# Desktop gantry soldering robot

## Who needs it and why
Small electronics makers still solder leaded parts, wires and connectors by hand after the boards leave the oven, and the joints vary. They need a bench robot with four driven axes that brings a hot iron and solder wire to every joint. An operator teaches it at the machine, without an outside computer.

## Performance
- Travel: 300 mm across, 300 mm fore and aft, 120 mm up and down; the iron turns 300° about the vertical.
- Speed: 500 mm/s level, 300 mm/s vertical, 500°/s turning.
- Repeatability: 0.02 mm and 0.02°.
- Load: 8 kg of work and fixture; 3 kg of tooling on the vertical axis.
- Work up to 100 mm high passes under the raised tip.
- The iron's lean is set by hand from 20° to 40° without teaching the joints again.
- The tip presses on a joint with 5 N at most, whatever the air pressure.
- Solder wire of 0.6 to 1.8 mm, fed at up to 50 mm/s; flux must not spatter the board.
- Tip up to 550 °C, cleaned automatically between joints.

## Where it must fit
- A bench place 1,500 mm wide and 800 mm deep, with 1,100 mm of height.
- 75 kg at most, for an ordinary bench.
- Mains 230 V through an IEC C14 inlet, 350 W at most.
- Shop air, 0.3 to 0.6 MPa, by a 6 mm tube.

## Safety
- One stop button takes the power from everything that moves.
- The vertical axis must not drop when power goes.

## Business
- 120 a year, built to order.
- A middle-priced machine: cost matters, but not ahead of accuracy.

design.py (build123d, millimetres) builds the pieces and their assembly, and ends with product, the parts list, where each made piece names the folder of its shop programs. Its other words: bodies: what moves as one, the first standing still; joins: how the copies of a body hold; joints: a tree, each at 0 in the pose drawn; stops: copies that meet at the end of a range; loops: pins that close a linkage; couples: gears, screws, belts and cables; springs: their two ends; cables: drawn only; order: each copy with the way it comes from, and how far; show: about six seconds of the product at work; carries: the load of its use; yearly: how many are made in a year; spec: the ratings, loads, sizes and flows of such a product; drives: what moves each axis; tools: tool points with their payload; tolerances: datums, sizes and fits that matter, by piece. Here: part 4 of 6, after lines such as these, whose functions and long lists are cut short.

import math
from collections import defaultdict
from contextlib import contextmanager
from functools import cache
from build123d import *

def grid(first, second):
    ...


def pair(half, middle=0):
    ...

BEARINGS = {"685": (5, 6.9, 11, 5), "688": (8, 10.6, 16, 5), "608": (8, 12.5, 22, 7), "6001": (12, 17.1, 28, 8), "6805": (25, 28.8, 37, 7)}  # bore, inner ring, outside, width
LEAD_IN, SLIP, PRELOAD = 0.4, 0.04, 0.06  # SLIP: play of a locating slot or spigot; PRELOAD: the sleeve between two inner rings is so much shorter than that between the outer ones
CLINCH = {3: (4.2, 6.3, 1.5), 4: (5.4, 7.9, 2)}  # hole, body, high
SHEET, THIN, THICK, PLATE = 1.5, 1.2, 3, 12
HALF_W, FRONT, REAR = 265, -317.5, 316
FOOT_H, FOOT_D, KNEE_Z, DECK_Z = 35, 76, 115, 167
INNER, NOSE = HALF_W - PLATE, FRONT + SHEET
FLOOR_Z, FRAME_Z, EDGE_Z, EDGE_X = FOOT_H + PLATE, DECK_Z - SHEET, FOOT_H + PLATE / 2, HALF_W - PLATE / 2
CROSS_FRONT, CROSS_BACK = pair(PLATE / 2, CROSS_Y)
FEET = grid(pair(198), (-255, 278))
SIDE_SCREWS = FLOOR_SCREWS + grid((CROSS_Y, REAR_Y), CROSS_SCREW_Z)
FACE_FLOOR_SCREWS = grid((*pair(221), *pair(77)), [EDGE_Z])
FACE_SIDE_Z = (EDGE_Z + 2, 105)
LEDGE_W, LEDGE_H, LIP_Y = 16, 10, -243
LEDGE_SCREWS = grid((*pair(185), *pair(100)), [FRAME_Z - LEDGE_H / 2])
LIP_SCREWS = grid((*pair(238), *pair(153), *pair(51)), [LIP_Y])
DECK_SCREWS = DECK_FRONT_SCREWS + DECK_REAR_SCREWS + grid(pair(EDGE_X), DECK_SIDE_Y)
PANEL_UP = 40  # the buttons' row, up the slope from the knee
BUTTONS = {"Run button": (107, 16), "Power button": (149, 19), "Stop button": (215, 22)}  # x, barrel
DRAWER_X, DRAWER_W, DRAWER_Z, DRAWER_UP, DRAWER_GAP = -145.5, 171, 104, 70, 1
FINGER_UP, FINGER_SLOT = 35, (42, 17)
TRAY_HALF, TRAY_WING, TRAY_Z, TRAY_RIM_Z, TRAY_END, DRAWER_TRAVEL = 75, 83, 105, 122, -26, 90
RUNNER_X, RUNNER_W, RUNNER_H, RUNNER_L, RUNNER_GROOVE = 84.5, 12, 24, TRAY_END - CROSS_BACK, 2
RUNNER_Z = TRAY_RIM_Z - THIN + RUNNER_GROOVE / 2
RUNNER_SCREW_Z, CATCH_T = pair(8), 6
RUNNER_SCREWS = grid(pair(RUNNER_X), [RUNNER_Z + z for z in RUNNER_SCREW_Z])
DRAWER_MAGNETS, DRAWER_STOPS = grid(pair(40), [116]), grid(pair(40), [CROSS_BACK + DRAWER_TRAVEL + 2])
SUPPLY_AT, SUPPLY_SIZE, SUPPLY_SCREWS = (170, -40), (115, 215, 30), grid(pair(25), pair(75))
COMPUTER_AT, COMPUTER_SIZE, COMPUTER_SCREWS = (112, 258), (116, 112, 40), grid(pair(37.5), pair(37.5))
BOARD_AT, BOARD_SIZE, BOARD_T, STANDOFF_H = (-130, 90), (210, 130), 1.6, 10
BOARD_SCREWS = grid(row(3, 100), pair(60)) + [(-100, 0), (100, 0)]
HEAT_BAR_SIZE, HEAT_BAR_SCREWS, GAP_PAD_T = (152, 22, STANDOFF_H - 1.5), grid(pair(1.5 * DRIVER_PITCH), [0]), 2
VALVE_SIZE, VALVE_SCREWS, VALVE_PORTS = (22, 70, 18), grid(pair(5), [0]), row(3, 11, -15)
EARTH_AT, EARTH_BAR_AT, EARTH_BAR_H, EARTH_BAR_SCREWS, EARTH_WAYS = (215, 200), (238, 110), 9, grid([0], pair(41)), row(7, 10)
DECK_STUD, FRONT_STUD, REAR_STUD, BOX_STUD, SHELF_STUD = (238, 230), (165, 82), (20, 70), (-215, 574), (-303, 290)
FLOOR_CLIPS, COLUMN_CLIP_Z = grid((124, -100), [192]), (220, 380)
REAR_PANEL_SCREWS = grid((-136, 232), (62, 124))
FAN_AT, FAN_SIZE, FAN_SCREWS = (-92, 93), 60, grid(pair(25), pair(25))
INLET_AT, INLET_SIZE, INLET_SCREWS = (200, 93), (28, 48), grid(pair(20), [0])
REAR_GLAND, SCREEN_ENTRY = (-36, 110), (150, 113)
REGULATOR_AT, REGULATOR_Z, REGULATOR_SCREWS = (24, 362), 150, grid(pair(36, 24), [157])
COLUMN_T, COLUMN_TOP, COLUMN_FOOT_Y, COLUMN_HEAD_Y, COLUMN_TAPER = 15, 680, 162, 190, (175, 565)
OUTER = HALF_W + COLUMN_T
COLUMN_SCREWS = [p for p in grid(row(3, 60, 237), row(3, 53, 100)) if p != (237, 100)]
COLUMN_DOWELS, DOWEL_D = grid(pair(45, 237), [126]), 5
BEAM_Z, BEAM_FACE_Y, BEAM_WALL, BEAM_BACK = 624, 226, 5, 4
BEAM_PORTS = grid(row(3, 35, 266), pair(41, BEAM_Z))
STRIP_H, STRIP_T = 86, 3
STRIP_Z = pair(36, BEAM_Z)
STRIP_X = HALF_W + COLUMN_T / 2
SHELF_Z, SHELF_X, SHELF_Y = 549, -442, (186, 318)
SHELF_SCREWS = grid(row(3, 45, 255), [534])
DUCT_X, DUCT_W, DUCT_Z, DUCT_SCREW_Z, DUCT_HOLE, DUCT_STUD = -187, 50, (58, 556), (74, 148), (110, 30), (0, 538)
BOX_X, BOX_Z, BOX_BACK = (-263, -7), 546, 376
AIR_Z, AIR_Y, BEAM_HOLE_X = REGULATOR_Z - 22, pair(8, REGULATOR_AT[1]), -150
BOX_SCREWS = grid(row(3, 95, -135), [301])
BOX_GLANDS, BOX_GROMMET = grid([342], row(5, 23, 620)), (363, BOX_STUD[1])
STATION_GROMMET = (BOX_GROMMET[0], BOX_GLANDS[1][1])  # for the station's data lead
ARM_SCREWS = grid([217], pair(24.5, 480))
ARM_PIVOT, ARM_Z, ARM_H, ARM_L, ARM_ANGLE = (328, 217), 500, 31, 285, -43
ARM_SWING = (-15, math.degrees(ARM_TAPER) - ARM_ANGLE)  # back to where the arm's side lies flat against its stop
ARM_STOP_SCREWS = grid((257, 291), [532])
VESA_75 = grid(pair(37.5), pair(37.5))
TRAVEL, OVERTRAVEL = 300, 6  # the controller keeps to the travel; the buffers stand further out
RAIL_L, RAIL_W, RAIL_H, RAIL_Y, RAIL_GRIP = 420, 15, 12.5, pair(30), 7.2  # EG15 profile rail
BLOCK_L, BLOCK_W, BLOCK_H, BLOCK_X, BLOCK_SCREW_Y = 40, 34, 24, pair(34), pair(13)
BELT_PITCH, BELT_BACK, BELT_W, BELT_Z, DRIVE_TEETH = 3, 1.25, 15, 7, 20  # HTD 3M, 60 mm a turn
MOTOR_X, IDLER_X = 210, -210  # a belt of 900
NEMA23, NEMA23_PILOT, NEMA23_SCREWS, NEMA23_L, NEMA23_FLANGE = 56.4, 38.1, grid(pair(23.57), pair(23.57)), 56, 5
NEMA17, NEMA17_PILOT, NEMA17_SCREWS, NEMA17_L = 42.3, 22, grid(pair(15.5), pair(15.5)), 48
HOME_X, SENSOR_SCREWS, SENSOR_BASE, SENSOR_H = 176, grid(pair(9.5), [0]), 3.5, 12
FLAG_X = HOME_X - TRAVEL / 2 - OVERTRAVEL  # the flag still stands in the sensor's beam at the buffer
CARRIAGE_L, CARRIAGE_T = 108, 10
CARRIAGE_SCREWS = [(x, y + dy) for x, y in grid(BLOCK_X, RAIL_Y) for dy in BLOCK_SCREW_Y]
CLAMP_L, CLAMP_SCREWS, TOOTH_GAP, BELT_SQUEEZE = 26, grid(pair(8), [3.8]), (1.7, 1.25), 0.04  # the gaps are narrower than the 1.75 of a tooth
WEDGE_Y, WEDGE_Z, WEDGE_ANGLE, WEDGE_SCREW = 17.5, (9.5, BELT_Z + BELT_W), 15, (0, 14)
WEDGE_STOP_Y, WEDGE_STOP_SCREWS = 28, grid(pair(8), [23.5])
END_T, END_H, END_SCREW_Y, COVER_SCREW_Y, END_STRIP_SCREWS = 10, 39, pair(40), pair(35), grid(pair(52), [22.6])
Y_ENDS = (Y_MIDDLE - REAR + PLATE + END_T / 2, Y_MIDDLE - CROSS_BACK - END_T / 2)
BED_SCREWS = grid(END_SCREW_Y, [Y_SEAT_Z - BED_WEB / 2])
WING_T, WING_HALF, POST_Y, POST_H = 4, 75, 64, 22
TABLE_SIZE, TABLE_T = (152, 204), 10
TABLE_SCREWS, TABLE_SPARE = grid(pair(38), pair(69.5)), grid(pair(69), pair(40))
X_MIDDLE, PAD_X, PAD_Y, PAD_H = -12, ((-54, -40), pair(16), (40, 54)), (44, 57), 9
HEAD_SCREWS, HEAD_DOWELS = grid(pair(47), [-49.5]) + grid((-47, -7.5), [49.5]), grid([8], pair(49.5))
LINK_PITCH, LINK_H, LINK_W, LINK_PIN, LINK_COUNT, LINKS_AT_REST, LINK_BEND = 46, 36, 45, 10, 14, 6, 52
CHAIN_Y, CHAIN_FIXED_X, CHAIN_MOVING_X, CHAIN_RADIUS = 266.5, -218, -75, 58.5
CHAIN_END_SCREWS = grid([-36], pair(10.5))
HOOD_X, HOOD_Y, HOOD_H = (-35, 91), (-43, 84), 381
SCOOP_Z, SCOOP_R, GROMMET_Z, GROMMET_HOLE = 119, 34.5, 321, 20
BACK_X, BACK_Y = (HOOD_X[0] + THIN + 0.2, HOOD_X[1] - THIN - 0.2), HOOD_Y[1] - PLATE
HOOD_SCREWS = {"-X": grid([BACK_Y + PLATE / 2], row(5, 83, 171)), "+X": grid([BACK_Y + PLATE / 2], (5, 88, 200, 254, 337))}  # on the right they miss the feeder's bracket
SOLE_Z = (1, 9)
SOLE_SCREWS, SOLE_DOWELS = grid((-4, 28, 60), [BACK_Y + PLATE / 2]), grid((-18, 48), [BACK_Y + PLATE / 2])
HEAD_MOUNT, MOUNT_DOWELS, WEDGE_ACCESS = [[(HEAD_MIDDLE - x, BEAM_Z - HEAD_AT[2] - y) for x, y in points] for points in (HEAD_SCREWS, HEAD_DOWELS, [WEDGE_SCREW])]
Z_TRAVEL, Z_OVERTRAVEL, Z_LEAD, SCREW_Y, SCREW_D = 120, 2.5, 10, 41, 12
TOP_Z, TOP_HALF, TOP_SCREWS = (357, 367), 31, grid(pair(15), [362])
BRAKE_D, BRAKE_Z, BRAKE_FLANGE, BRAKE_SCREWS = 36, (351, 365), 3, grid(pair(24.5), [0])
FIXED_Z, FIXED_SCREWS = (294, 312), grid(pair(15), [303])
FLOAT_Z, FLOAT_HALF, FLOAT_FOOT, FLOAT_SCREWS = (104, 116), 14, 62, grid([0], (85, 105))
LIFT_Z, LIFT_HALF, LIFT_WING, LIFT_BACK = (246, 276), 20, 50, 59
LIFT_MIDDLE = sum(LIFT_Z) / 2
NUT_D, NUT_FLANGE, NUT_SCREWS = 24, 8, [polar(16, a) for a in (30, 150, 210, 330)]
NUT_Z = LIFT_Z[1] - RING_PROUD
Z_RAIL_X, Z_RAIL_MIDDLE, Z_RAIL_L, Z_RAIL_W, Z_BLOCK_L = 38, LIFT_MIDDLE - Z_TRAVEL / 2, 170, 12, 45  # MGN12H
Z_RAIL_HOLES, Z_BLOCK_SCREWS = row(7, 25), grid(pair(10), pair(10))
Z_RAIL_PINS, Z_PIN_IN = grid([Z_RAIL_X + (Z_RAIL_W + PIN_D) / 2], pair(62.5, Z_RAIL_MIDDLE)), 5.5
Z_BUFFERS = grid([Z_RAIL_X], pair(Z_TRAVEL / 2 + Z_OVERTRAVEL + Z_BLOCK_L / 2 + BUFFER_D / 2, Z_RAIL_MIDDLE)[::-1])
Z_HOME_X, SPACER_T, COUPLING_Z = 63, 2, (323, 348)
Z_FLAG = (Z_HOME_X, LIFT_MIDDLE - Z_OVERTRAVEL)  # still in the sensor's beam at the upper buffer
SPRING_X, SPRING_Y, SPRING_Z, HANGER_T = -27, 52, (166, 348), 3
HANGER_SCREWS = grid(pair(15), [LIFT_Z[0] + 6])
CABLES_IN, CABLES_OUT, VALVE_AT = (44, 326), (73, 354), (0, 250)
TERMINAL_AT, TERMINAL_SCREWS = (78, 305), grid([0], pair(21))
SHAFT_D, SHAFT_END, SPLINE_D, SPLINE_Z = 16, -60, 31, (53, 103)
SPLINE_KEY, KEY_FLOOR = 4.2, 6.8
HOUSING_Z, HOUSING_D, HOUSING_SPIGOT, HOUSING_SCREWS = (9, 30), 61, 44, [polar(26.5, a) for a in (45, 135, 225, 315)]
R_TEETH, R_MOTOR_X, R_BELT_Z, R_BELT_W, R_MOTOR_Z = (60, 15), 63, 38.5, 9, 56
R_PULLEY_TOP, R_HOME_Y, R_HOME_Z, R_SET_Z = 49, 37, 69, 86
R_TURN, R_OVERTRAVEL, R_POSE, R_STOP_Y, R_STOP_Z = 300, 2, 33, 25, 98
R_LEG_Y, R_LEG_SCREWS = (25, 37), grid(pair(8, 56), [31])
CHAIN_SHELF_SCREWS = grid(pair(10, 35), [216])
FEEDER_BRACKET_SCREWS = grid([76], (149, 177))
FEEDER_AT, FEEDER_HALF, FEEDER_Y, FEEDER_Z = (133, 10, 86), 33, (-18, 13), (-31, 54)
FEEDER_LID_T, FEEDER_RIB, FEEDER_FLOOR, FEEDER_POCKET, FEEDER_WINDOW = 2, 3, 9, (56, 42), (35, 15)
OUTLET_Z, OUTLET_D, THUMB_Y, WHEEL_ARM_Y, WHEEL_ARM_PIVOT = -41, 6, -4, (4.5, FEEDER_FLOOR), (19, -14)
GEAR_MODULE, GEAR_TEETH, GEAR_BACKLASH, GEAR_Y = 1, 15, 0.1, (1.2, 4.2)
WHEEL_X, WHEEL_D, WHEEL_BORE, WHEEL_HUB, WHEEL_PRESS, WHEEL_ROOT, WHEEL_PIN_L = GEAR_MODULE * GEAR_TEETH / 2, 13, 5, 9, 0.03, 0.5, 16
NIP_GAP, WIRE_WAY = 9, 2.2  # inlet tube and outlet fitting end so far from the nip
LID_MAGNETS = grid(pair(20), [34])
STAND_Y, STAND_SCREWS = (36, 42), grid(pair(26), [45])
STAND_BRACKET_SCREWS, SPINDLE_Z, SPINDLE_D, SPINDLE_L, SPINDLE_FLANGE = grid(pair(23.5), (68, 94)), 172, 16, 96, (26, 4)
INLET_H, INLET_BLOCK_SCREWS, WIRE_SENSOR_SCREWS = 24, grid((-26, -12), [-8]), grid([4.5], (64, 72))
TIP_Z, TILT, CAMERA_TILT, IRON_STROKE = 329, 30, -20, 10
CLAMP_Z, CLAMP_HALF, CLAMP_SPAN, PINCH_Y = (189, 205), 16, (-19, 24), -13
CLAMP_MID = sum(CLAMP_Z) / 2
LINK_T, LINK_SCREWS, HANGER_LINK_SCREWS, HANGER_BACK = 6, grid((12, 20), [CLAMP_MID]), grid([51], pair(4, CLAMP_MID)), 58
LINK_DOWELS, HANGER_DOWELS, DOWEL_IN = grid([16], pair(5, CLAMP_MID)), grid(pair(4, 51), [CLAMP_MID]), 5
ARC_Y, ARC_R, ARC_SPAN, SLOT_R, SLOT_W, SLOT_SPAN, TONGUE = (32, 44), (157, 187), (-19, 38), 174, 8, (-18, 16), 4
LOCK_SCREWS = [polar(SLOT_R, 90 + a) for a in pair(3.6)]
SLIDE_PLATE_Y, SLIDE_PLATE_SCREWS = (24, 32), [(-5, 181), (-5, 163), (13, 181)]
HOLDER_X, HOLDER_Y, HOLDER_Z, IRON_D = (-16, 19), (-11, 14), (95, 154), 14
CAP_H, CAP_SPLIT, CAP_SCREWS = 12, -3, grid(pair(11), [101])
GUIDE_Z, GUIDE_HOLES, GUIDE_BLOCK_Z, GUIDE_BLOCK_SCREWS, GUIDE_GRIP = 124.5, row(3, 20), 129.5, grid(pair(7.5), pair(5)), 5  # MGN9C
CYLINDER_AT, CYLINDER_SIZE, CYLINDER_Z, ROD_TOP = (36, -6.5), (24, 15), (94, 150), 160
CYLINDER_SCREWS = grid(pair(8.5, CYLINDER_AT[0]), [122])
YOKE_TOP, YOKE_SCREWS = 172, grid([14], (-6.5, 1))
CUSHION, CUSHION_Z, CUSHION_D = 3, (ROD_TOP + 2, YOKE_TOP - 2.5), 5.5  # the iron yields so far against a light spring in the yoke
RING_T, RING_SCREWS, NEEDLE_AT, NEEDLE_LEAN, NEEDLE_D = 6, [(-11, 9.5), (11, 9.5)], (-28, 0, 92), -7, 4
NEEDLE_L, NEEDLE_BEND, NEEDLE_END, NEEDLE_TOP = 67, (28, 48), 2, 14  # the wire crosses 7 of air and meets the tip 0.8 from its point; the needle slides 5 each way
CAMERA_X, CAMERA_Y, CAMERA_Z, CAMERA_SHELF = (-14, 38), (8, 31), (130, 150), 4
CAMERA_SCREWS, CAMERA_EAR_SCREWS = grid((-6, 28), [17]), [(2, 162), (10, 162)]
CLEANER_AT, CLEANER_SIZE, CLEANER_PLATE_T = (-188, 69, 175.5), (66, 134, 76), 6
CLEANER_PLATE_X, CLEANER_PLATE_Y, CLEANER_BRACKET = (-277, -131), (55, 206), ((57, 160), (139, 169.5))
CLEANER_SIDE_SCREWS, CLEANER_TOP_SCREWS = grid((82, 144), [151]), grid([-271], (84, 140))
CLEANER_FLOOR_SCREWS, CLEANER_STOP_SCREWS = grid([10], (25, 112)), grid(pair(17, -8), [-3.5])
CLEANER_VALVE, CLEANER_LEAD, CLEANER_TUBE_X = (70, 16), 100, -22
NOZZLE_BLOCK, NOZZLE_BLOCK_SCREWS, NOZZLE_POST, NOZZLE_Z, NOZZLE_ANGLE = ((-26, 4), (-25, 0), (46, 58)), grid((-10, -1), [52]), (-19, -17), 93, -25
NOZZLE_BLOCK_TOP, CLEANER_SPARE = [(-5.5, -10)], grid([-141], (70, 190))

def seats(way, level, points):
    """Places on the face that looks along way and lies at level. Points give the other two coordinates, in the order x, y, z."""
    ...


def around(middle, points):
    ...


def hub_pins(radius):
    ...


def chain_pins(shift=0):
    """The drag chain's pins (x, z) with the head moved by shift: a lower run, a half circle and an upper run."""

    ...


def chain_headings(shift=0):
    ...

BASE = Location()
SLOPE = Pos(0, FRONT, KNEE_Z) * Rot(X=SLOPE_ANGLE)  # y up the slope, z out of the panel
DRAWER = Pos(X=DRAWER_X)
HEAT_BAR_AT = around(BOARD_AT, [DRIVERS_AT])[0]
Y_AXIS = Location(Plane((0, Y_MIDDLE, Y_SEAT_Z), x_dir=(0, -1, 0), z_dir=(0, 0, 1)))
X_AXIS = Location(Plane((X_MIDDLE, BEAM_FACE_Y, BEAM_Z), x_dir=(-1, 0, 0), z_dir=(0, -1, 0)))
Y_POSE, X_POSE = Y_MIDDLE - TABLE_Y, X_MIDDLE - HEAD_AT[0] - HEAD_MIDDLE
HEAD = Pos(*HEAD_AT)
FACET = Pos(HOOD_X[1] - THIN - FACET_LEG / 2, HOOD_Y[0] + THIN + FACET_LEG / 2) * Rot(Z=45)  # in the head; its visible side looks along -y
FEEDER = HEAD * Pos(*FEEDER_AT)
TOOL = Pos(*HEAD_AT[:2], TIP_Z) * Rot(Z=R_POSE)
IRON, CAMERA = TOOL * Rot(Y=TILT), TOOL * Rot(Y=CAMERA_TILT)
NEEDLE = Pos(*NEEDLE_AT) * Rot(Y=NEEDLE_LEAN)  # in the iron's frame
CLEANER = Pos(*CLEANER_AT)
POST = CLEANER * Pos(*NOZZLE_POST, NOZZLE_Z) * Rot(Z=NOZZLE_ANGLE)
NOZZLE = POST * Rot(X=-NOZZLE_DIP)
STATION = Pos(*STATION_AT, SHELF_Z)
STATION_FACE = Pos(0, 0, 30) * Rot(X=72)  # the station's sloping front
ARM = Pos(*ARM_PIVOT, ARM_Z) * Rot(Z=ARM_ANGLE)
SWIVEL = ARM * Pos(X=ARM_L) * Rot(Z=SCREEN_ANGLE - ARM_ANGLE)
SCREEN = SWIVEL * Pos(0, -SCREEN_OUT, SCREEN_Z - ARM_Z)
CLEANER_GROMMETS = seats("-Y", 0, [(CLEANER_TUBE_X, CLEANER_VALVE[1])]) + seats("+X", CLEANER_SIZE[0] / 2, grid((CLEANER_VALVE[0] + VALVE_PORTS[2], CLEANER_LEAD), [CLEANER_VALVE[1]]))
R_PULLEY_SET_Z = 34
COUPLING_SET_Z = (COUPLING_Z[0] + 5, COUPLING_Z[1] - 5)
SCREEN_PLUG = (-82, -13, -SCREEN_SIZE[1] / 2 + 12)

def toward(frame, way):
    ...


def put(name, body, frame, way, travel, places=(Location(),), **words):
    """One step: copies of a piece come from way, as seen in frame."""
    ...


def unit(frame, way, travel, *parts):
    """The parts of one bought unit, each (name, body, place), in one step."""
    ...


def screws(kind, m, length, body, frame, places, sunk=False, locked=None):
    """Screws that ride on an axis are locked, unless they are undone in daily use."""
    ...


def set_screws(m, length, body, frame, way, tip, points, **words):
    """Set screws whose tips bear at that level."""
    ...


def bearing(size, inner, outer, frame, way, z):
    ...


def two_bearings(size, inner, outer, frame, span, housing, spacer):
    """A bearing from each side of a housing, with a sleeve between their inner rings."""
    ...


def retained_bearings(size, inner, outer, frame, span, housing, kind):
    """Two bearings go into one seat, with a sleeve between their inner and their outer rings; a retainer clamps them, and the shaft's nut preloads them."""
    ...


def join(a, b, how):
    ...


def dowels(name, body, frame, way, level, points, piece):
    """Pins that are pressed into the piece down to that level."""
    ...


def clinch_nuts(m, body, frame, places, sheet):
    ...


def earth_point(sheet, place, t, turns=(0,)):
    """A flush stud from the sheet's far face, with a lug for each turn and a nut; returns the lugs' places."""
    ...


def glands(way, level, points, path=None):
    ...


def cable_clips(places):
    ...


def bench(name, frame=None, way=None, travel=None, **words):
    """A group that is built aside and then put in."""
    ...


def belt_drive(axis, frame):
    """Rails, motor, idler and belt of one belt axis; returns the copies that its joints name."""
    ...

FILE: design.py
def belt_carriage(name, body, frame, parts):
    at = frame * Pos(Z=BLOCK_H)
    with bench(f"{name} with clamp", frame, "+Z", 50):
        plate = put(name, body, at, "+Z", 10)
        join(put("Long pin", body, frame, "-Z", 20, [Pos(FLAG_X, 0, BELT_Z)]), plate, "press")
        parts["clamp"] = put("Belt clamp", body, frame, "-Z", 20)
        put("Wedge stop", body, frame, "-Z", 20)
        screws("Cap", 3, 12, body, at, seats("+Z", CARRIAGE_T, CLAMP_SCREWS + WEDGE_STOP_SCREWS), sunk=True)
        put("Belt wedge", body, frame, "-Z", 20)
        screws("Cap", 3, 20, body, at, seats("+Z", CARRIAGE_T, [WEDGE_SCREW]), sunk=True)  # drawn up tight once the belt lies in the jaw
    screws("Cap", 4, 10, body, at, seats("+Z", CARRIAGE_T, CARRIAGE_SCREWS), sunk=True)


SIDES = (("-X", -1), ("+X", 1))

# ---------------------------------------------------------------- 1. Base frame and electrics
put("Bottom plate", "frame", BASE, "+Z", 10)
for k, (x, y) in enumerate(FEET):
    with bench(f"foot {k + 1}", BASE, "-Z", 15):
        put("Foot", "frame", Pos(x, y), "+Z", 10)
        put("Foot nut", "frame", Pos(x, y, FOOT_H - 8.4), "+Z", 25)
put("Standoff", "frame", BASE, "+Z", 10, seats("+Z", FLOOR_Z, around(BOARD_AT, BOARD_SCREWS)))
HEAT_BAR, BOARD = Pos(*HEAT_BAR_AT, FLOOR_Z), Pos(*BOARD_AT, FLOOR_Z + STANDOFF_H)
put("Heat bar", "frame", HEAT_BAR, "+Z", 10)
screws("Cap", 4, 12, "frame", HEAT_BAR, seats("+Z", HEAT_BAR_SIZE[2], HEAT_BAR_SCREWS), sunk=True)
join(put("Gap pad", "frame", HEAT_BAR * Pos(Z=HEAT_BAR_SIZE[2]), "+Z", 10), "Heat bar-1", "glue")
put("Control board", "frame", BOARD, "+Z", 10)
screws("Button", 3, 6, "frame", BOARD, seats("+Z", BOARD_T, BOARD_SCREWS))
for name, at, holes in (("Power supply", SUPPLY_AT, SUPPLY_SCREWS), ("Computer", COMPUTER_AT, COMPUTER_SCREWS)):
    put(name, "frame", Pos(*at, FLOOR_Z), "+Z", 10)
    screws("Cap", 4, 16, "frame", BASE, seats("-Z", FOOT_H, around(at, holes)))
FLOOR_LUG = Pos(*EARTH_AT, FLOOR_Z) * Rot(Z=180)  # its seat and thread are masked when the plate is anodised
put("Earth lug", "frame", FLOOR_LUG, "+Z", 10)
screws("Cap", 4, 10, "frame", BASE, seats("+Z", FLOOR_Z + 1, [EARTH_AT]))
put("Earth bar", "frame", Pos(*EARTH_BAR_AT, FLOOR_Z), "+Z", 10)
screws("Cap", 4, 16, "frame", BASE, seats("+Z", FLOOR_Z + EARTH_BAR_H, around(EARTH_BAR_AT, EARTH_BAR_SCREWS)))
cable_clips(seats("+Z", FLOOR_Z, FLOOR_CLIPS))
RUNNERS = [Pos(DRAWER_X + side * RUNNER_X, CROSS_BACK, RUNNER_Z) * Rot(Y=90 - 90 * side) for side in pair(1)]
with bench("front cross plate", BASE, "+Z", 20):
    put("Front cross plate", "frame", BASE, "+Z", 10)
    put("Ledge", "frame", BASE, "-Y", 10)
    screws("Cap", 4, 25, "frame", BASE, seats("-Y", CROSS_FRONT - LEDGE_W, LEDGE_SCREWS))
    put("Drawer runner", "frame", BASE, "+Y", 10, RUNNERS)
    screws("Cap", 3, 20, "frame", DRAWER, seats("-Y", CROSS_FRONT, RUNNER_SCREWS))
    with bench("catch bar", BASE, "+Y", 10):
        put("Catch bar", "frame", DRAWER, "+Y", 10)
        for magnet in put("Magnet", "frame", DRAWER, "-Y", 10, seats("+Y", TRAY_END, DRAWER_MAGNETS)):
            join(magnet, "Catch bar-1", "glue")
    screws("Cap", 3, 12, "frame", DRAWER, seats("+Y", TRAY_END + CATCH_T, RUNNER_SCREWS))
put("Rear plate", "frame", BASE, "+Y", 20)
SIDE_PLATES = []
for (way, side), name in zip(SIDES, ("Left side plate", "Right side plate")):
    SIDE_PLATES.append(put(name, "frame", Pos(X=side * INNER), way, 20))
    screws("Cap", 5, 16, "frame", BASE, seats(way, side * HALF_W, SIDE_SCREWS), sunk=True)
with bench("rear panel", BASE, "+Y", 50):
    put("Rear panel", "frame", BASE, "+Y", 10)
    clinch_nuts(3, "frame", BASE, seats("-Y", REAR, around(INLET_AT, INLET_SCREWS)), "Rear panel-1")
    (REAR_LUG,) = earth_point("Rear panel-1", seats("-Y", REAR + SHEET, [REAR_STUD])[0], SHEET, [90])
    put("Fan", "frame", BASE, "-Y", 10, seats("+Y", REAR, [FAN_AT]))
    screws("Button", 4, 10, "frame", BASE, seats("+Y", REAR + SHEET, around(FAN_AT, FAN_SCREWS)))
    put("Mains inlet", "frame", BASE, "+Y", 45, seats("+Y", REAR + SHEET, [INLET_AT]))
    screws("Button", 3, 6, "frame", BASE, seats("+Y", REAR + SHEET + 3, around(INLET_AT, INLET_SCREWS)))
    glands("+Y", REAR + SHEET, [REAR_GLAND])
    join(put("Split grommet", "frame", BASE, "+Y", 5, seats("+Y", REAR + SHEET, [SCREEN_ENTRY])), "Rear panel-1", "snap")
screws("Button", 4, 8, "frame", BASE, seats("+Y", REAR + SHEET, REAR_PANEL_SCREWS))

# ---------------------------------------------------------------- 2. Y axis, front and deck
with bench("Y bed", BASE, "+Z", 100):
    put("Y bed", "frame", Y_AXIS, "+Z", 10)
    Y_PARTS = belt_drive("y", Y_AXIS)
put("Y end plate", "frame", Y_AXIS, "+Z", 50, [Pos(X=x) for x in Y_ENDS])
screws("Cap", 5, 25, "frame", BASE, seats("-Y", CROSS_FRONT, BED_SCREWS), sunk=True)
screws("Cap", 5, 25, "frame", BASE, seats("+Y", REAR, BED_SCREWS), sunk=True)
with bench("front panel", BASE, "-Y", 100):
    put("Front panel", "frame", BASE, "-Y", 10)
    (FRONT_LUG,) = earth_point("Front panel-1", seats("+Y", FRONT, [FRONT_STUD])[0], SHEET, [-90])
    put("Stop legend", "frame", SLOPE * Pos(BUTTONS["Stop button"][0], PANEL_UP), "+Z", 10)
    for name, (x, _) in BUTTONS.items():
        put(name, "frame", SLOPE * Pos(x, PANEL_UP), "+Z", 50)
        put(name + " nut", "frame", SLOPE * Pos(x, PANEL_UP, -SHEET - 3.5), "-Z", 50)
screws("Button", 4, 8, "frame", BASE, seats("-Y", FRONT, FACE_FLOOR_SCREWS + grid(pair(EDGE_X), FACE_SIDE_Z)))
screws("Button", 4, 8, "frame", BASE, seats("+Z", DECK_Z, LIP_SCREWS + grid(pair(EDGE_X), [LIP_Y])))
with bench("drawer", BASE, "-Y", 300):
    put("Drawer front", "drawer", DRAWER, "-Y", 10)
    join(put("Finger cup", "drawer", DRAWER * SLOPE * Pos(0, FINGER_UP, -SHEET), "-Z", 15), "Drawer front-1", "weld")
    join(put("Drawer tray", "drawer", DRAWER, "+Y", 80), "Drawer front-1", "weld")
    clinch_nuts(4, "drawer", DRAWER, seats("+Z", TRAY_Z + THIN, DRAWER_STOPS), "Drawer tray-1")
    join(put("Joystick", "drawer", DRAWER * Pos(0, -208, TRAY_Z + THIN), "+Z", 40), "Drawer tray-1", "rests")
DRAWER_STOP, _ = screws("Cap", 4, 10, "drawer", DRAWER, seats("+Z", TRAY_Z + THIN + CLINCH[4][2], DRAWER_STOPS))  # their tips meet the cross plate
DECK_LUGS = []
for side, place in ((1, Location()), (-1, Pos(Z=FRAME_Z + DECK_Z) * Rot(Y=180))):
    with bench("right deck" if side > 0 else "left deck", BASE, "+Z", 40):
        deck = put("Deck", "frame", BASE, "+Z", 10, [place])
        DECK_LUGS += earth_point(deck, seats("-Z", DECK_Z, [(side * DECK_STUD[0], DECK_STUD[1])])[0], SHEET)
put("Deck strip", "frame", BASE, "+Z", 30)
screws("Button", 4, 8, "frame", BASE, seats("+Z", DECK_Z, DECK_SCREWS))
put("Y end strip", "frame", Y_AXIS, "+Z", 25, [Pos(X=Y_ENDS[1] + END_T / 2)])
screws("Cap", 3, 10, "frame", Y_AXIS, seats("+X", Y_ENDS[1] + END_T / 2 + 2, END_STRIP_SCREWS))
TABLE = Y_AXIS * Pos(X=Y_POSE)
belt_carriage("Y carriage", "table", TABLE, Y_PARTS)
put("Y cover", "frame", Y_AXIS, "+Z", 30)
screws("Cap", 4, 10, "frame", Y_AXIS, seats("+Z", END_H + SHEET, grid(Y_ENDS, COVER_SCREW_Y)))
put("Fixture plate", "table", TABLE * Pos(Z=BLOCK_H + POST_H), "+Z", 10)
screws("Cap", 4, 12, "table", TABLE, seats("+Z", BLOCK_H + POST_H + TABLE_T, TABLE_SCREWS), sunk=True, locked=False)

# ---------------------------------------------------------------- 3. Bridge and X axis
for (way, side), name, plate in zip(SIDES, ("Left column", "Right column"), SIDE_PLATES):
    for dowel in put("Column dowel", "frame", BASE, way, 15, seats(way, side * (INNER + 1), COLUMN_DOWELS)):
        join(dowel, plate, "press")
    put(name, "frame", Pos(X=side * HALF_W), way, 20)
    screws("Cap", 6, 20, "frame", BASE, seats(way, side * OUTER, COLUMN_SCREWS), sunk=True)
with bench("beam", BASE, "+Z", 130):
    put("Beam", "frame", X_AXIS, "+Z", 10)
    X_PARTS = belt_drive("x", X_AXIS)
for way, side in SIDES:
    screws("Cap", 6, 20, "frame", BASE, seats(way, side * OUTER, BEAM_PORTS), sunk=True)
belt_carriage("X carriage", "head", X_AXIS * Pos(X=X_POSE), X_PARTS)
dowels("Head dowel", "head", X_AXIS * Pos(X_POSE, 0, BLOCK_H), "+Z", CARRIAGE_T + PAD_H - 12, HEAD_DOWELS, "X carriage-1")
put("Beam strip", "frame", Pos(Y=COLUMN_HEAD_Y), "-Y", 20)
screws("Button", 4, 10, "frame", BASE, seats("-Y", COLUMN_HEAD_Y - STRIP_T, grid(pair(STRIP_X), STRIP_Z)))

# ---------------------------------------------------------------- 4. Head: Z and R are built and tried on the bench
ON_BACK = HEAD * Location(Plane((0, BACK_Y, 0), x_dir=(0, 0, 1), z_dir=(0, -1, 0)))  # x up, y to the left, z out of the back plate
Z_RAIL = ON_BACK * Pos(Z_RAIL_MIDDLE, -Z_RAIL_X)
Z_SCREW, QUILL = HEAD * Pos(Y=SCREW_Y), HEAD * Rot(Z=R_POSE)
IRON_VALVE = HEAD * seats("+Y", HOOD_Y[1], [VALVE_AT])[0]
R_MOTOR = HEAD * Pos(X=R_MOTOR_X)
with bench("head", HEAD, "-Y", 30):
    put("Head back plate", "head", HEAD, "+Y", 10)
    dowels("Head dowel", "head", HEAD, "-Z", SOLE_Z[1] + 13, SOLE_DOWELS, "Head back plate-1")
    dowels("Dowel", "head", HEAD, "-Y", BACK_Y + Z_PIN_IN, Z_RAIL_PINS, "Head back plate-1")  # the rail is pushed against them
    put("Z rail", "head", Z_RAIL, "+Z", 10)
    screws("Cap", 3, 10, "head", Z_RAIL, seats("+Z", 3.5, grid(Z_RAIL_HOLES, [0])))
    put("Z block", "lift", Z_RAIL, "+X", 70, [Pos(X=Z_TRAVEL / 2)])
    put("Z buffer", "head", HEAD, "-Y", 20, seats("-Y", BACK_Y, Z_BUFFERS))
    at = ON_BACK * Pos(LIFT_MIDDLE, -Z_HOME_X)
    put("Home sensor", "head", at, "+Z", 10)
    screws("Button", 3, 10, "head", at, seats("+Z", SENSOR_BASE, SENSOR_SCREWS))
    put("Valve", "head", IRON_VALVE, "+Z", 10)
    screws("Cap", 3, 20, "head", IRON_VALVE, seats("-Z", -PLATE, VALVE_SCREWS))
    at = HEAD * seats("-Y", BACK_Y, [TERMINAL_AT])[0]
    put("Terminal block", "head", at, "+Z", 10)
    screws("Cap", 3, 10, "head", at, seats("+Z", 4, TERMINAL_SCREWS))
    put("Floating bearing block", "head", HEAD, "-Y", 10)
    join(put("Stop pin", "head", HEAD * Pos(0, R_STOP_Y, FLOAT_Z[1] - 20), "+Z", 25), "Floating bearing block-1", "press")
    screws("Cap", 4, 16, "head", HEAD, seats("+Y", HOOD_Y[1], FLOAT_SCREWS), sunk=True)
    at = HEAD * seats("-Y", R_HOME_Y, [(0, R_HOME_Z)])[0]
    put("Home sensor", "head", at, "+Z", 10)
    screws("Button", 3, 10, "head", at, seats("+Z", SENSOR_BASE, SENSOR_SCREWS))
    FLOATING = bearing("688", "z screw", "head", Z_SCREW, "+Z", FLOAT_Z[1] - BEARINGS["688"][3])
    join(FLOATING[1], "Floating bearing block-1", "press")
    with bench("Z carriage", HEAD, "-Y", 20):
        put("Z carriage", "lift", HEAD, "+Z", 10)
        retained_bearings("6001", "quill", "lift", HEAD, LIFT_Z, "Z carriage-1", "Shaft")
        join(put("Short pin", "lift", HEAD, "+Y", 15, seats("+Y", LIFT_BACK - 7, [Z_FLAG])), "Z carriage-1", "press")
        put("Spring hanger", "lift", HEAD * Pos(Y=LIFT_BACK), "+Y", 10)
        screws("Button", 3, 8, "lift", HEAD, seats("+Y", LIFT_BACK + HANGER_T, HANGER_SCREWS))
    screws("Cap", 3, 12, "lift", HEAD, seats("-Y", LIFT_WING, around((Z_RAIL_X, LIFT_MIDDLE), Z_BLOCK_SCREWS)))
    unit(Z_SCREW, "+Z", 200, ("Ball screw", "z screw", Location()), ("Ball nut", "lift", Pos(Z=NUT_Z)))
    join(FLOATING[0], "Ball screw-1", "press")  # a close sliding fit, in which the screw can grow; the balls hold the ring
    screws("Cap", 4, 16, "lift", Z_SCREW, seats("+Z", NUT_Z + NUT_FLANGE, NUT_SCREWS))
    with bench("fixed bearing", HEAD, "+Z", 45):
        put("Fixed bearing block", "head", HEAD, "+Z", 10)
        retained_bearings("608", "z screw", "head", Z_SCREW, FIXED_Z, "Fixed bearing block-1", "Screw")
    screws("Cap", 4, 16, "head", HEAD, seats("+Y", HOOD_Y[1], FIXED_SCREWS), sunk=True)
    put("Screw spacer", "z screw", Z_SCREW * Pos(Z=FIXED_Z[1] - PRELOAD), "+Z", 25)
    put("Screw nut, thread lock", "z screw", Z_SCREW * Pos(Z=FIXED_Z[1] - PRELOAD + SPACER_T), "+Z", 25)
    put("Coupling", "z screw", Z_SCREW, "+Z", 15)
    with bench("Z motor plate with brake", HEAD, "-Y", 20):
        put("Z motor plate", "head", HEAD, "+Z", 10)
        unit(Z_SCREW, "-Z", 15, ("Brake", "head", Location()), ("Brake disc", "z screw", Location()))
        screws("Button", 3, 8, "head", Z_SCREW, seats("-Z", TOP_Z[0] - BRAKE_FLANGE, BRAKE_SCREWS))
    screws("Cap", 4, 16, "head", HEAD, seats("+Y", HOOD_Y[1], TOP_SCREWS), sunk=True)
    at = Pos(Z=TOP_Z[1]) * Rot(X=180)
    Z_MOTOR = unit(Z_SCREW, "+Z", 40, ("Large motor", "head", at), ("Large rotor", "z screw", at))
    screws("Cap", 4, 12, "head", Z_SCREW, seats("+Z", TOP_Z[1] + NEMA23_FLANGE, NEMA23_SCREWS))
    for tip, z in zip((2.5, 3.5), COUPLING_SET_Z):
        set_screws(3, 6, "z screw", Z_SCREW, "+X", tip, [(0, z)])
    put("Balance spring", "head", HEAD * Pos(SPRING_X, SPRING_Y, SPRING_Z[0]), "-X", 15)
    put("Upper spring post", "head", HEAD, "-Y", 32, seats("-Y", BACK_Y, [(SPRING_X, SPRING_Z[1])]))
    put("Lower spring post", "lift", HEAD, "-Y", 14, seats("-Y", LIFT_BACK, [(SPRING_X, SPRING_Z[0])]))
    with bench("R axis", HEAD, "-Z", 290):
        put("Head bottom plate", "head", HEAD, "+Z", 10)
        with bench("spline housing", HEAD, "+Z", 15):
            put("Spline housing", "head", HEAD, "+Z", 10)
            two_bearings("6805", "spline hub", "head", HEAD, HOUSING_Z, "Spline housing-1", "Hub sleeve")
        screws("Cap", 3, 12, "head", HEAD, seats("-Z", SOLE_Z[0], HOUSING_SCREWS), sunk=True)
        with bench("spline hub", HEAD, "+Z", 35):
            put("Spline hub", "spline hub", QUILL, "+Z", 10)
            for place in hub_pins(SPLINE_D / 2 + 0.5):
                join(put("Short pin", "spline hub", QUILL * place, "+Z", 10), "Spline hub-1", "press")
            put("Large R pulley", "spline hub", QUILL, "-Z", 50)
            set_screws(3, 8, "spline hub", QUILL, "+X", BEARINGS["6805"][0] / 2, [(0, R_PULLEY_SET_Z)])
        put("Hub nut", "spline hub", QUILL * Pos(Z=HOUSING_Z[0] - 6), "-Z", 15)
        unit(QUILL, "+Z", 170, ("Spline shaft", "quill", Location()), ("Spline nut", "spline hub", Location()))
        set_screws(4, 6, "spline hub", QUILL, "+X", 14, [(0, R_SET_Z)])
        with bench("R motor", HEAD, "+X", 30):
            put("R motor bracket", "head", HEAD, "+Z", 10)
            at = Pos(Z=R_MOTOR_Z) * Rot(X=180)
            R_MOTOR_PARTS = unit(R_MOTOR, "+Z", 30, ("Small motor", "head", at), ("Small rotor", "r motor", at))
            screws("Cap", 3, 10, "head", R_MOTOR, seats("-Z", R_MOTOR_Z - 5, NEMA17_SCREWS))
            put("Small R pulley", "r motor", R_MOTOR, "-Z", 25)
            set_screws(3, 4, "r motor", R_MOTOR, "+X", 2, [(0, R_PULLEY_SET_Z)])
        screws("Cap", 4, 12, "head", HEAD, seats("-Z", SOLE_Z[0], R_LEG_SCREWS), sunk=True)
        put("R belt", "head", HEAD, None, 0, in_place="wound")  # an endless belt, dropped over the shaft while the motor is slid inward
    screws("Cap", 4, 12, "head", HEAD, seats("-Z", SOLE_Z[0], SOLE_SCREWS), sunk=True)
    put("Shaft spacer", "quill", QUILL * Pos(Z=LIFT_Z[1] - PRELOAD), "+Z", 15)
    put("Shaft nut, thread lock", "quill", QUILL * Pos(Z=LIFT_Z[1] - PRELOAD + SPACER_T), "+Z", 15)

# ---------------------------------------------------------------- 5. Head: hung on its dowels, and covered
screws("Cap", 5, 20, "head", HEAD, seats("-Y", BACK_Y, HEAD_MOUNT))
with bench("head cover", HEAD, "-Y", 135):
    put("Head cover", "head", HEAD, "+Z", 10)
    # TIG welded from inside, then ground and coated
    join(put("Cover facet", "head", HEAD * FACET, "+Y", 20), "Head cover-1", "weld")
    join(put("Cover top", "head", HEAD * Pos(Z=HOOD_H - THIN), "+Z", 10), "Head cover-1", "weld")
    join("Cover top-1", "Cover facet-1", "weld")
    join(put("Grommet", "head", HEAD * FACET, "-Y", 10, seats("-Y", 0, [(0, GROMMET_Z)])), "Cover facet-1", "snap")
for way, level in zip(("-X", "+X"), HOOD_X):
    screws("Button", 3, 6, "head", HEAD, seats(way, level, HOOD_SCREWS[way]))

# ---------------------------------------------------------------- 6. Wire feeder
FEED_WHEEL, PIERCING_WHEEL = [FEEDER * seats("-Y", 0, [(x, 0)])[0] for x in pair(WHEEL_X)]


def geared_wheel(name, frame):
    back = frame * Rot(X=180)
    join(put(name, name.lower(), back, "+Z", 10), put("Feed gear", name.lower(), back * Pos(Z=GEAR_Y[0]), "+Z", 12), "press")


with bench("feeder", HEAD, "+X", 20):
    put("Feeder body", "head", FEEDER, "+Z", 10)
    join(put("Inlet tube", "head", FEEDER * Pos(Z=NIP_GAP), "+Z", 50), "Feeder body-1", "glue")
    at = Pos(Z=-FEEDER_Y[1]) * Rot(Z=180)
    FEED_MOTOR = unit(FEED_WHEEL, "-Z", 30, ("Small motor", "head", at), ("Small rotor", "feed wheel", Pos(Z=-FEEDER_Y[1])))
    screws("Button", 3, 8, "head", FEEDER, seats("-Y", FEEDER_FLOOR, around((-WHEEL_X, 0), NEMA17_SCREWS)))
    with bench("feed wheel", FEEDER, "-Y", 25):
        geared_wheel("Feed wheel", FEED_WHEEL)
    set_screws(3, 4, "feed wheel", FEED_WHEEL, "+X", WHEEL_BORE / 2 - 0.5, [(0, -THUMB_Y)])
    put("Wheel arm", "head", FEEDER, "-Y", 30)
    screws("Button", 3, 8, "head", FEEDER, seats("-Y", WHEEL_ARM_Y[0], [WHEEL_ARM_PIVOT]), locked=False)
    with bench("piercing wheel", path=[[2.2, 0, 0], [0, -25, 0]]):
        geared_wheel("Piercing wheel", PIERCING_WHEEL)
    put("Wheel pin", "head", PIERCING_WHEEL * Pos(Z=-WHEEL_ARM_Y[0]), "+Z", 25)
    with bench("thumb screw", FEEDER, "+X", 12):
        put("Thumb screw", "head", FEEDER, "+X", 10, seats("+X", 42, [(THUMB_Y, 0)]))
        put("Lock nut", "head", FEEDER, "-X", 12, seats("+X", FEEDER_HALF, [(THUMB_Y, 0)]))
    put("Outlet fitting", "head", FEEDER, "-Z", 35)
    set_screws(4, 12, "head", FEEDER, "-Y", -OUTLET_D / 2, [(0, OUTLET_Z + 5)], locked=False)
    put("Inlet block", "head", FEEDER * Pos(Z=FEEDER_Z[1]), "+Z", 10)
    screws("Cap", 3, 25, "head", FEEDER, seats("+Z", FEEDER_Z[1] + INLET_H, INLET_BLOCK_SCREWS), sunk=True)
    put("Wire sensor", "head", FEEDER, "-Y", 25)
    screws("Cap", 3, 25, "head", FEEDER, seats("-Y", -14, WIRE_SENSOR_SCREWS), locked=False)  # thread lock would crack its ABS
    MAGNETS = put("Magnet", "head", FEEDER, "-Y", 10, seats("+Y", FEEDER_Y[0] + FEEDER_LID_T, LID_MAGNETS))
    put("Feeder lid", "head", FEEDER * Pos(Y=FEEDER_Y[0]), "-Y", 10)
    for magnet in MAGNETS:
        join(magnet, "Feeder body-1", "glue")
        join("Feeder lid-1", magnet, "magnet")
    put("Feeder spacer", "head", FEEDER, "+Y", 10)
    put("Spool stand", "head", FEEDER, "+Y", 10)
    screws("Cap", 4, 40, "head", FEEDER, seats("+Y", STAND_Y[1], STAND_SCREWS))
    at = FEEDER * seats("-Y", STAND_Y[0], [(0, SPINDLE_Z)])[0]
    put("Spindle flange", "head", at, "+Z", 10)
    put("Spindle", "head", at * Pos(Z=SPINDLE_FLANGE[1]), "+Z", 10)
    screws("Cap", 6, 20, "head", FEEDER, seats("+Y", STAND_Y[1], [(0, SPINDLE_Z)]))
    screws("Cap", 4, 10, "head", at, seats("+Z", SPINDLE_FLANGE[1] + SPINDLE_L, [(0, 0)]))
    put("Feeder bracket", "head", HEAD, "+Y", 10)
    screws("Button", 4, 8, "head", FEEDER, seats("+Y", STAND_Y[1] + THICK, STAND_BRACKET_SCREWS))
screws("Cap", 4, 10, "head", HEAD, seats("+Y", HOOD_Y[1] + THICK, FEEDER_BRACKET_SCREWS))

# ---------------------------------------------------------------- 7. Iron unit
GUIDE = IRON * Location(Plane((0, HOLDER_Y[1], GUIDE_Z), x_dir=(0, 0, 1), z_dir=(0, 1, 0)))

with bench("iron unit", BASE, "-Z", 40):
    put("Slide plate", "arc", IRON, "+Y", 10)
    put("Arc", "arc", TOOL, "+Y", 10)
    screws("Cap", 4, 12, "arc", IRON, seats("-Y", SLIDE_PLATE_Y[0], SLIDE_PLATE_SCREWS), sunk=True)
    with bench("iron holder", IRON, "-Y", 10):
        put("Iron holder", "iron", IRON, "-Y", 10)
        put("Iron rail", "iron", GUIDE, "+Z", 10)
        screws("Cap", 3, 8, "iron", GUIDE, seats("+Z", 3, grid(GUIDE_HOLES, [0])))
        put("Iron block", "arc", GUIDE, "+X", 45, [Pos(X=GUIDE_BLOCK_Z - GUIDE_Z)])
        put("Needle ring", "iron", IRON, "-Z", 10)
        screws("Button", 3, 12, "iron", IRON, seats("-Z", HOLDER_Z[0] - RING_T, RING_SCREWS))
        unit(IRON * NEEDLE, "-Z", 25, ("Feed needle", "iron", Location()), ("Needle nut", "iron", Pos(Z=-NEEDLE_L)))
        put("Tube fitting", "iron", IRON * NEEDLE * Pos(Z=NEEDLE_TOP), "+Z", 8)
        put("Soldering iron", "iron", IRON, "+Z", 160)
        put("Holder cap", "iron", IRON, "-Y", 10)
        screws("Cap", 3, 10, "iron", IRON, seats("-Y", HOLDER_Y[0], CAP_SCREWS), sunk=True, locked=False)
        screws("Cap", 3, 6, "iron", IRON, seats("-Y", -NEEDLE_D / 2 - 6, [NEEDLE_AT[::2]]), locked=False)
    screws("Cap", 3, 8, "arc", IRON, seats("+Y", SLIDE_PLATE_Y[0] + GUIDE_GRIP, around((0, GUIDE_BLOCK_Z), GUIDE_BLOCK_SCREWS)))
    put("Cylinder pad", "arc", IRON, "+X", 30)
    unit(IRON, "+X", 30, ("Cylinder", "arc", Location()), ("Piston rod", "piston", Pos(*CYLINDER_AT)))
    screws("Cap", 3, 45, "arc", IRON, seats("-Y", CYLINDER_AT[1] - CYLINDER_SIZE[1] / 2, CYLINDER_SCREWS))
    put("Yoke", "iron", IRON, "+Z", 40)
    screws("Cap", 3, 20, "iron", IRON, seats("+Z", YOKE_TOP, YOKE_SCREWS), sunk=True)
    put("Cushion spring", "iron", IRON * Pos(*CYLINDER_AT, CUSHION_Z[0]), "+Z", 15)
    put("Cushion screw", "piston", IRON * Pos(*CYLINDER_AT, ROD_TOP), "+Z", 20)
    with bench("camera", TOOL, "-Y", 20):
        put("Camera", "arc", CAMERA, "-Z", 10)
        put("Camera bracket", "arc", CAMERA, "+Z", 10)
        screws("Button", 3, 10, "arc", CAMERA, seats("+Z", CAMERA_Z[1] + CAMERA_SHELF, CAMERA_SCREWS), locked=False)  # thread lock would crack its ABS
    screws("Button", 3, 12, "arc", CAMERA, seats("-Y", ARC_Y[0] - 5, CAMERA_EAR_SCREWS))
    put("Arc hanger", "quill", TOOL, "+Y", 15)
    put("Lock plate", "quill", TOOL, "-Y", 10)
    screws("Button", 4, 25, "quill", TOOL, seats("-Y", ARC_Y[0] - 3, LOCK_SCREWS), locked=False)
    dowels("Dowel", "quill", TOOL, "-X", DOWEL_IN - CLAMP_HALF, HANGER_DOWELS, "Arc hanger-1")
    with bench("shaft clamp with link", TOOL, "-X", 10):
        put("Shaft clamp", "quill", TOOL, "+Z", 20)
        dowels("Dowel", "quill", TOOL, "-X", DOWEL_IN - CLAMP_HALF, LINK_DOWELS, "Shaft clamp-1")
        put("Clamp link", "quill", TOOL, "-X", 10)
    screws("Cap", 4, 12, "quill", TOOL, seats("-X", -CLAMP_HALF - LINK_T, LINK_SCREWS + HANGER_LINK_SCREWS))
screws("Cap", 4, 25, "quill", TOOL, seats("+X", CLAMP_HALF, [(PINCH_Y, CLAMP_MID)]), sunk=True)
set_screws(4, 8, "quill", TOOL, "-X", -KEY_FLOOR, [(0, CLAMP_MID)])
join("Shaft clamp-1", "Spline shaft-1", "clamp")
join("Holder cap-1", "Soldering iron-1", "clamp")

# ---------------------------------------------------------------- 8. Drag chain, cable box and duct
CHAIN, HEADINGS = chain_pins(), chain_headings()
LINK_BODIES = ["frame" if k < LINKS_AT_REST else f"link {k + 1}" for k in range(LINK_COUNT)]
with bench("chain shelf", HEAD, "+Y", 10):
    put("Chain shelf", "head", HEAD, "+Y", 10)
    clinch_nuts(4, "head", Pos(CHAIN[-1][0], CHAIN_Y, CHAIN[-1][1]), seats("-Z", -LINK_H / 2 - 0.5 - THICK, CHAIN_END_SCREWS), "Chain shelf-1")
screws("Cap", 4, 10, "head", HEAD, seats("+Y", HOOD_Y[1] + THICK, CHAIN_SHELF_SCREWS))
for name, body, (x, z) in (("Chain fixed end", "frame", CHAIN[0]), ("Chain moving end", "head", CHAIN[-1])):
    put(name, body, Pos(x, CHAIN_Y, z), "+Z", 10)
    screws("Button", 4, 8, body, Pos(x, CHAIN_Y, z), seats("+Z", 2.5 - LINK_H / 2, CHAIN_END_SCREWS), locked=True)
for body, (x, z), heading in zip(LINK_BODIES, CHAIN, HEADINGS):
    put("Chain link", body, Pos(x, CHAIN_Y, z) * Rot(Y=-heading), None, 0, in_place="opened")
for k in range(LINKS_AT_REST):
    join(f"Chain link-{k + 1}", f"Chain link-{k}" if k else "Chain fixed end-1", "linked")  # each link's cheeks spring over the last one's studs
with bench("cable box", BASE, "+Y", 30):
    put("Cable box", "frame", BASE, "+Y", 10)
    BOX_LUGS = earth_point("Cable box-1", seats("-Y", BOX_BACK, [BOX_STUD])[0], SHEET, [-90, 90, 0])
    for grommet in put("Small grommet", "frame", BASE, "-X", 5, seats("-X", BOX_X[0], [BOX_GROMMET, STATION_GROMMET])):
        join(grommet, "Cable box-1", "snap")
    glands("-X", BOX_X[0], BOX_GLANDS, lambda nut: [[12, 0, 0], [0, 0, BEAM_Z - nut.position.Z], [0, -60, 0]])
screws("Button", 4, 8, "frame", BASE, seats("+Z", COLUMN_TOP + SHEET, BOX_SCREWS))
with bench("duct", path=[[0, 0, -14], [0, 70, 0]]):
    put("Duct", "frame", Pos(DUCT_X, REAR), "+Y", 10)
    (DUCT_LUG,) = earth_point("Duct-1", Pos(DUCT_X, REAR) * seats("-Y", DUCT_W, [DUCT_STUD])[0], SHEET)
screws("Cap", 5, 10, "frame", BASE, seats("+Y", REAR + SHEET, grid([DUCT_X], DUCT_SCREW_Z)))
join(put("Duct grommet", "frame", BASE, None, 0, seats("+Y", REAR + SHEET, [(DUCT_X, DUCT_HOLE[0])]), path=[[0, 14, 0], [0, 0, -80]]), "Duct-1", "snap")
join(put("Small grommet", "frame", BASE, "+X", 5, seats("+X", DUCT_X + DUCT_W / 2, [(AIR_Y[0], AIR_Z)])), "Duct-1", "snap")
cable_clips([p * Rot(Z=90) for p in seats("+Y", REAR, grid([STRIP_X], COLUMN_CLIP_Z))])
put("Filter regulator", "frame", BASE, "+Y", 20)
screws("Cap", 4, 10, "frame", BASE, seats("+Y", REAR + 2, REGULATOR_SCREWS))

# ---------------------------------------------------------------- 9. Tip cleaner, station and screen
BLOW_VALVE = CLEANER * Location(Plane((THIN - CLEANER_SIZE[0] / 2, *CLEANER_VALVE), x_dir=(0, 0, -1), z_dir=(1, 0, 0)))
put("Cleaner bracket", "frame", BASE, "-X", 20)
screws("Cap", 5, 20, "frame", BASE, seats("-X", CLEANER_PLATE_X[0], CLEANER_SIDE_SCREWS))
with bench("cleaner", BASE, "-Y", 60):
    put("Cleaner plate", "frame", BASE, "+Z", 10)
    screws("Cap", 3, 6, "frame", CLEANER, seats("+Z", 0, CLEANER_STOP_SCREWS))
    with bench("cleaner box", BASE, "+Z", 10):
        put("Cleaner box", "frame", CLEANER, "+Z", 10)
        join(put("Cleaner side", "frame", CLEANER, "-X", 10), "Cleaner box-1", "weld")
    screws("Button", 3, 6, "frame", CLEANER, seats("+Z", THIN, CLEANER_FLOOR_SCREWS))
    put("Blow valve", "frame", BLOW_VALVE, "-X", 80)
    screws("Button", 3, 8, "frame", BLOW_VALVE, seats("-Z", -THIN, VALVE_SCREWS))
    for place in CLEANER_GROMMETS:
        join(put("Small grommet", "frame", CLEANER * place, "+Z", 5), "Cleaner box-1", "snap")
    put("Nozzle block", "frame", CLEANER, "-Y", 10)
    screws("Button", 3, 6, "frame", CLEANER, seats("+Z", NOZZLE_BLOCK[2][1], NOZZLE_BLOCK_TOP))
    screws("Button", 3, 6, "frame", CLEANER, seats("+Y", THIN, NOZZLE_BLOCK_SCREWS))
    put("Waste tray", "frame", CLEANER, "+Z", 50)
    for wall in ("Cleaner box-1", "Cleaner side-1"):
        join("Waste tray-1", wall, "rests")
    for name in ("Cleaner shroud", "Brass wool"):
        join(put(name, "frame", CLEANER, "+Z", 50), "Waste tray-1", "rests")
    put("Nozzle post", "frame", POST, "+Z", 25)
    screws("Cap", 3, 6, "frame", CLEANER, seats("-X", NOZZLE_POST[0] - 9, [(NOZZLE_POST[1], sum(NOZZLE_BLOCK[2]) / 2)]))
    put("Air nozzle", "frame", NOZZLE, "-Y", 45)
    screws("Cap", 3, 6, "frame", POST, seats("+Z", 8.6, [(0, 0)]))
screws("Cap", 4, 12, "frame", BASE, seats("+Z", CLEANER_AT[2], CLEANER_TOP_SCREWS))
with bench("shelf", BASE, "-X", 20):
    put("Shelf", "frame", BASE, "-X", 20)
    (SHELF_LUG,) = earth_point("Shelf-1", seats("-Z", SHELF_Z, [SHELF_STUD])[0], THICK, [180])
screws("Cap", 4, 10, "frame", BASE, seats("-X", -OUTER - THICK, SHELF_SCREWS))
unit(STATION, "+Z", 30, ("Station front", "frame", Location()), ("Station case", "frame", Location()), ("Station bezel", "frame", STATION_FACE), ("Station display", "frame", STATION_FACE))
join("Station case-1", "Shelf-1", "rests")
put("Arm bracket", "frame", BASE, "+X", 20)
screws("Cap", 6, 20, "frame", BASE, seats("+X", OUTER + 8, ARM_SCREWS))
put("Arm stop", "frame", BASE, "+X", 20)
screws("Cap", 4, 10, "frame", BASE, seats("+X", OUTER + THICK, ARM_STOP_SCREWS))
unit(BASE, "+Z", 30, ("Arm washer", "frame", ARM * Pos(Z=-2)), ("Screen arm", "screen arm", ARM), ("Arm cap", "screen arm", ARM * Pos(Z=ARM_H)), ("Screen swivel", "screen", SWIVEL))
unit(SCREEN, "-Y", 20, ("Screen", "screen", Location()), ("Screen glass", "screen", Location()), ("Screen plug", "screen", Pos(*SCREEN_PLUG)))
screws("Cap", 4, 10, "screen", SCREEN, seats("+Y", 4, VESA_75))


# ================================================================ Joints
def point(frame, x=0, y=0, z=0):
    return [round(v, 3) for v in (frame * Pos(x, y, z)).position]


def joint(name, kind, on, moves, frame, way, span=None, **more):
    return {"name": name, "type": kind, "on": on, "moves": moves, "at": point(frame), "axis": toward(frame, way), **({"range": list(span)} if span else {}), **more}


X_RANGE, Y_RANGE = [pair(TRAVEL / 2 + OVERTRAVEL, pose) for pose in (X_POSE, Y_POSE)]
Z_RANGE = (-Z_TRAVEL - Z_OVERTRAVEL, Z_OVERTRAVEL)
R_RANGE, TILT_RANGE = pair(R_TURN / 2), (TONGUE - 0.2 - SLOT_SPAN[1], 0.2 - TONGUE - SLOT_SPAN[0])
BELT_RATIO = 360 / (DRIVE_TEETH * BELT_PITCH)
BENDS = [0] + [b - a for a, b in zip(HEADINGS, HEADINGS[1:])]
JOINTS = [
    joint("y", "slide", "frame", "table", TABLE * Pos(Z=RAIL_H), "-X", Y_RANGE),
    joint("x", "slide", "frame", "head", X_AXIS * Pos(X_POSE, 0, RAIL_H), "-X", X_RANGE),
    joint("z", "slide", "head", "lift", Z_RAIL * Pos(Z_TRAVEL / 2, 0, 8), "+X", Z_RANGE),
    joint("r", "hinge", "lift", "quill", HEAD * Pos(Z=LIFT_MIDDLE), "+Z", R_RANGE),
    joint("tilt", "hinge", "quill", "arc", TOOL * Pos(Y=sum(ARC_Y) / 2), "+Y", TILT_RANGE, holds_by=["Lock plate-1", "Arc-1"]),
    joint("iron", "slide", "arc", "piston", IRON * Pos(*CYLINDER_AT, CYLINDER_Z[1] - 10), "+Z", (0, IRON_STROKE)),
    joint("cushion", "slide", "piston", "iron", GUIDE * Pos(Z=5), "+X", (0, CUSHION)),  # the tip lands with the iron's weight and the spring: about 3 N at any air pressure
    joint("feed", "hinge", "head", "feed wheel", FEED_WHEEL, "-Z"),
    joint("piercing wheel", "hinge", "head", "piercing wheel", PIERCING_WHEEL * Pos(Z=4), "-Z"),
    joint("z screw", "hinge", "head", "z screw", Z_SCREW * Pos(Z=sum(FIXED_Z) / 2), "+Z"),
    joint("spline hub", "hinge", "head", "spline hub", HEAD * Pos(Z=sum(HOUSING_Z) / 2), "+Z"),
    joint("r motor", "hinge", "head", "r motor", R_MOTOR * Pos(Z=R_MOTOR_Z), "+Z"),
    *[joint(f"{axis} {part}", "hinge", "frame", f"{axis} {part}", frame * Pos(x, 0, BELT_Z + BELT_W / 2), "+Z") for axis, frame in (("y", Y_AXIS), ("x", X_AXIS)) for part, x in (("motor", MOTOR_X), ("idler", IDLER_X))],
    joint("drawer", "slide", "frame", "drawer", DRAWER * Pos(0, CROSS_BACK + RUNNER_L / 2, RUNNER_Z), "-Y", (0, DRAWER_TRAVEL)),
    joint("arm swing", "hinge", "frame", "screen arm", ARM, "+Z", ARM_SWING, holds_by=["Arm washer-1", "Screen arm-1"], lifts_off=True),
    joint("screen swivel", "hinge", "screen arm", "screen", SWIVEL, "+Z", (-3, 60), holds_by=["Screen swivel-1", "Screen arm-1"]),
    *[joint(LINK_BODIES[k], "hinge", LINK_BODIES[k - 1], LINK_BODIES[k], Pos(CHAIN[k][0], CHAIN_Y, CHAIN[k][1]), "-Y", (-BENDS[k] - (0.3 if k == LINKS_AT_REST else 8), LINK_BEND - BENDS[k]), limp=True) for k in range(LINKS_AT_REST, LINK_COUNT)],
]
STOPS = [{"joint": name, "at": at, "between": parts[end]} for name, parts, span in (("y", Y_PARTS, Y_RANGE), ("x", X_PARTS, X_RANGE)) for end, at in zip(("near", "far"), span)] + [
    {"joint": "z", "at": Z_RANGE[1], "between": ["Z block-1", "Z buffer-1"]},
    {"joint": "z", "at": Z_RANGE[0], "between": ["Z block-1", "Z buffer-2"]},
    {"joint": "cushion", "at": 0, "between": ["Yoke-1", "Piston rod-1"]},
    {"joint": "cushion", "at": CUSHION, "between": ["Yoke-1", "Cushion screw-1"]},
    *[{"joint": "iron", "at": at, "between": ["Piston rod-1", "Cylinder-1"]} for at in (0, IRON_STROKE)],
    *[{"joint": "tilt", "at": at, "between": ["Arc-1", "Arc hanger-1"]} for at in TILT_RANGE],
    {"joint": "drawer", "at": 0, "between": ["Drawer tray-1", "Catch bar-1"]},
    {"joint": "drawer", "at": DRAWER_TRAVEL, "between": [DRAWER_STOP, "Front cross plate-1"]},
    {"joint": "arm swing", "at": ARM_SWING[1], "between": ["Screen arm-1", "Arm stop-1"]},
]
COUPLES = [
    *[{"follows": f"{axis} motor", "drive": axis, "ratio": BELT_RATIO, "between": [parts["pulley"], parts["clamp"]], "belt": parts["belt"]} for axis, parts in (("y", Y_PARTS), ("x", X_PARTS))],
    *[{"follows": f"{axis} idler", "drive": f"{axis} motor", "between": [parts["idler"], parts["pulley"]], "belt": parts["belt"]} for axis, parts in (("y", Y_PARTS), ("x", X_PARTS))],
    {"follows": "z screw", "drive": "z", "ratio": -360 / Z_LEAD, "between": ["Ball screw-1", "Ball nut-1"], "unit": True},
    {"follows": "spline hub", "drive": "r", "ratio": 1, "between": ["Spline nut-1", "Spline shaft-1"]},
    {"follows": "r motor", "drive": "spline hub", "ratio": R_TEETH[0] / R_TEETH[1], "between": ["Small R pulley-1", "Large R pulley-1"], "belt": "R belt-1"},
    {"follows": "piercing wheel", "drive": "feed", "ratio": -1, "between": ["Feed gear-2", "Feed gear-1"]},
]
DRIVES = [
    # Belt axes: 0.8 N m at 500 rpm and 1.2 N m at rest, on a pitch radius of 9.55
    *[{"joint": axis, "by": [parts["stator"], parts["rotor"]], "rated": 80, "peak": 120, "speed": 500} for axis, parts in (("y", Y_PARTS), ("x", X_PARTS))],
    {"joint": "z", "by": Z_MOTOR, "rated": 85, "peak": 500, "speed": 300, "brake": True},  # 0.15 N m is left at 1800 rpm; 0.9 N m up to 400 rpm; the brake holds 157 N
    {"joint": "r", "by": R_MOTOR_PARTS, "rated": 1.2, "peak": 1.8, "speed": 500},
    {"joint": "iron", "by": ["Cylinder-1", "Piston rod-1"], "rated": 20, "peak": 39, "speed": 100},  # on the rod's side, at 0.3 and 0.6 MPa
    {"joint": "feed", "by": FEED_MOTOR, "rated": 0.3, "peak": 0.45, "speed": 410},  # 50 mm of wire a second
]


# ================================================================ Close lengths: they set the clamping and the preload of both bearing pairs of Z
def held(datum, face, band):
    return {"datums": [datum], "features": [{"at": face, "place": band}]}


TOLERANCES = {}
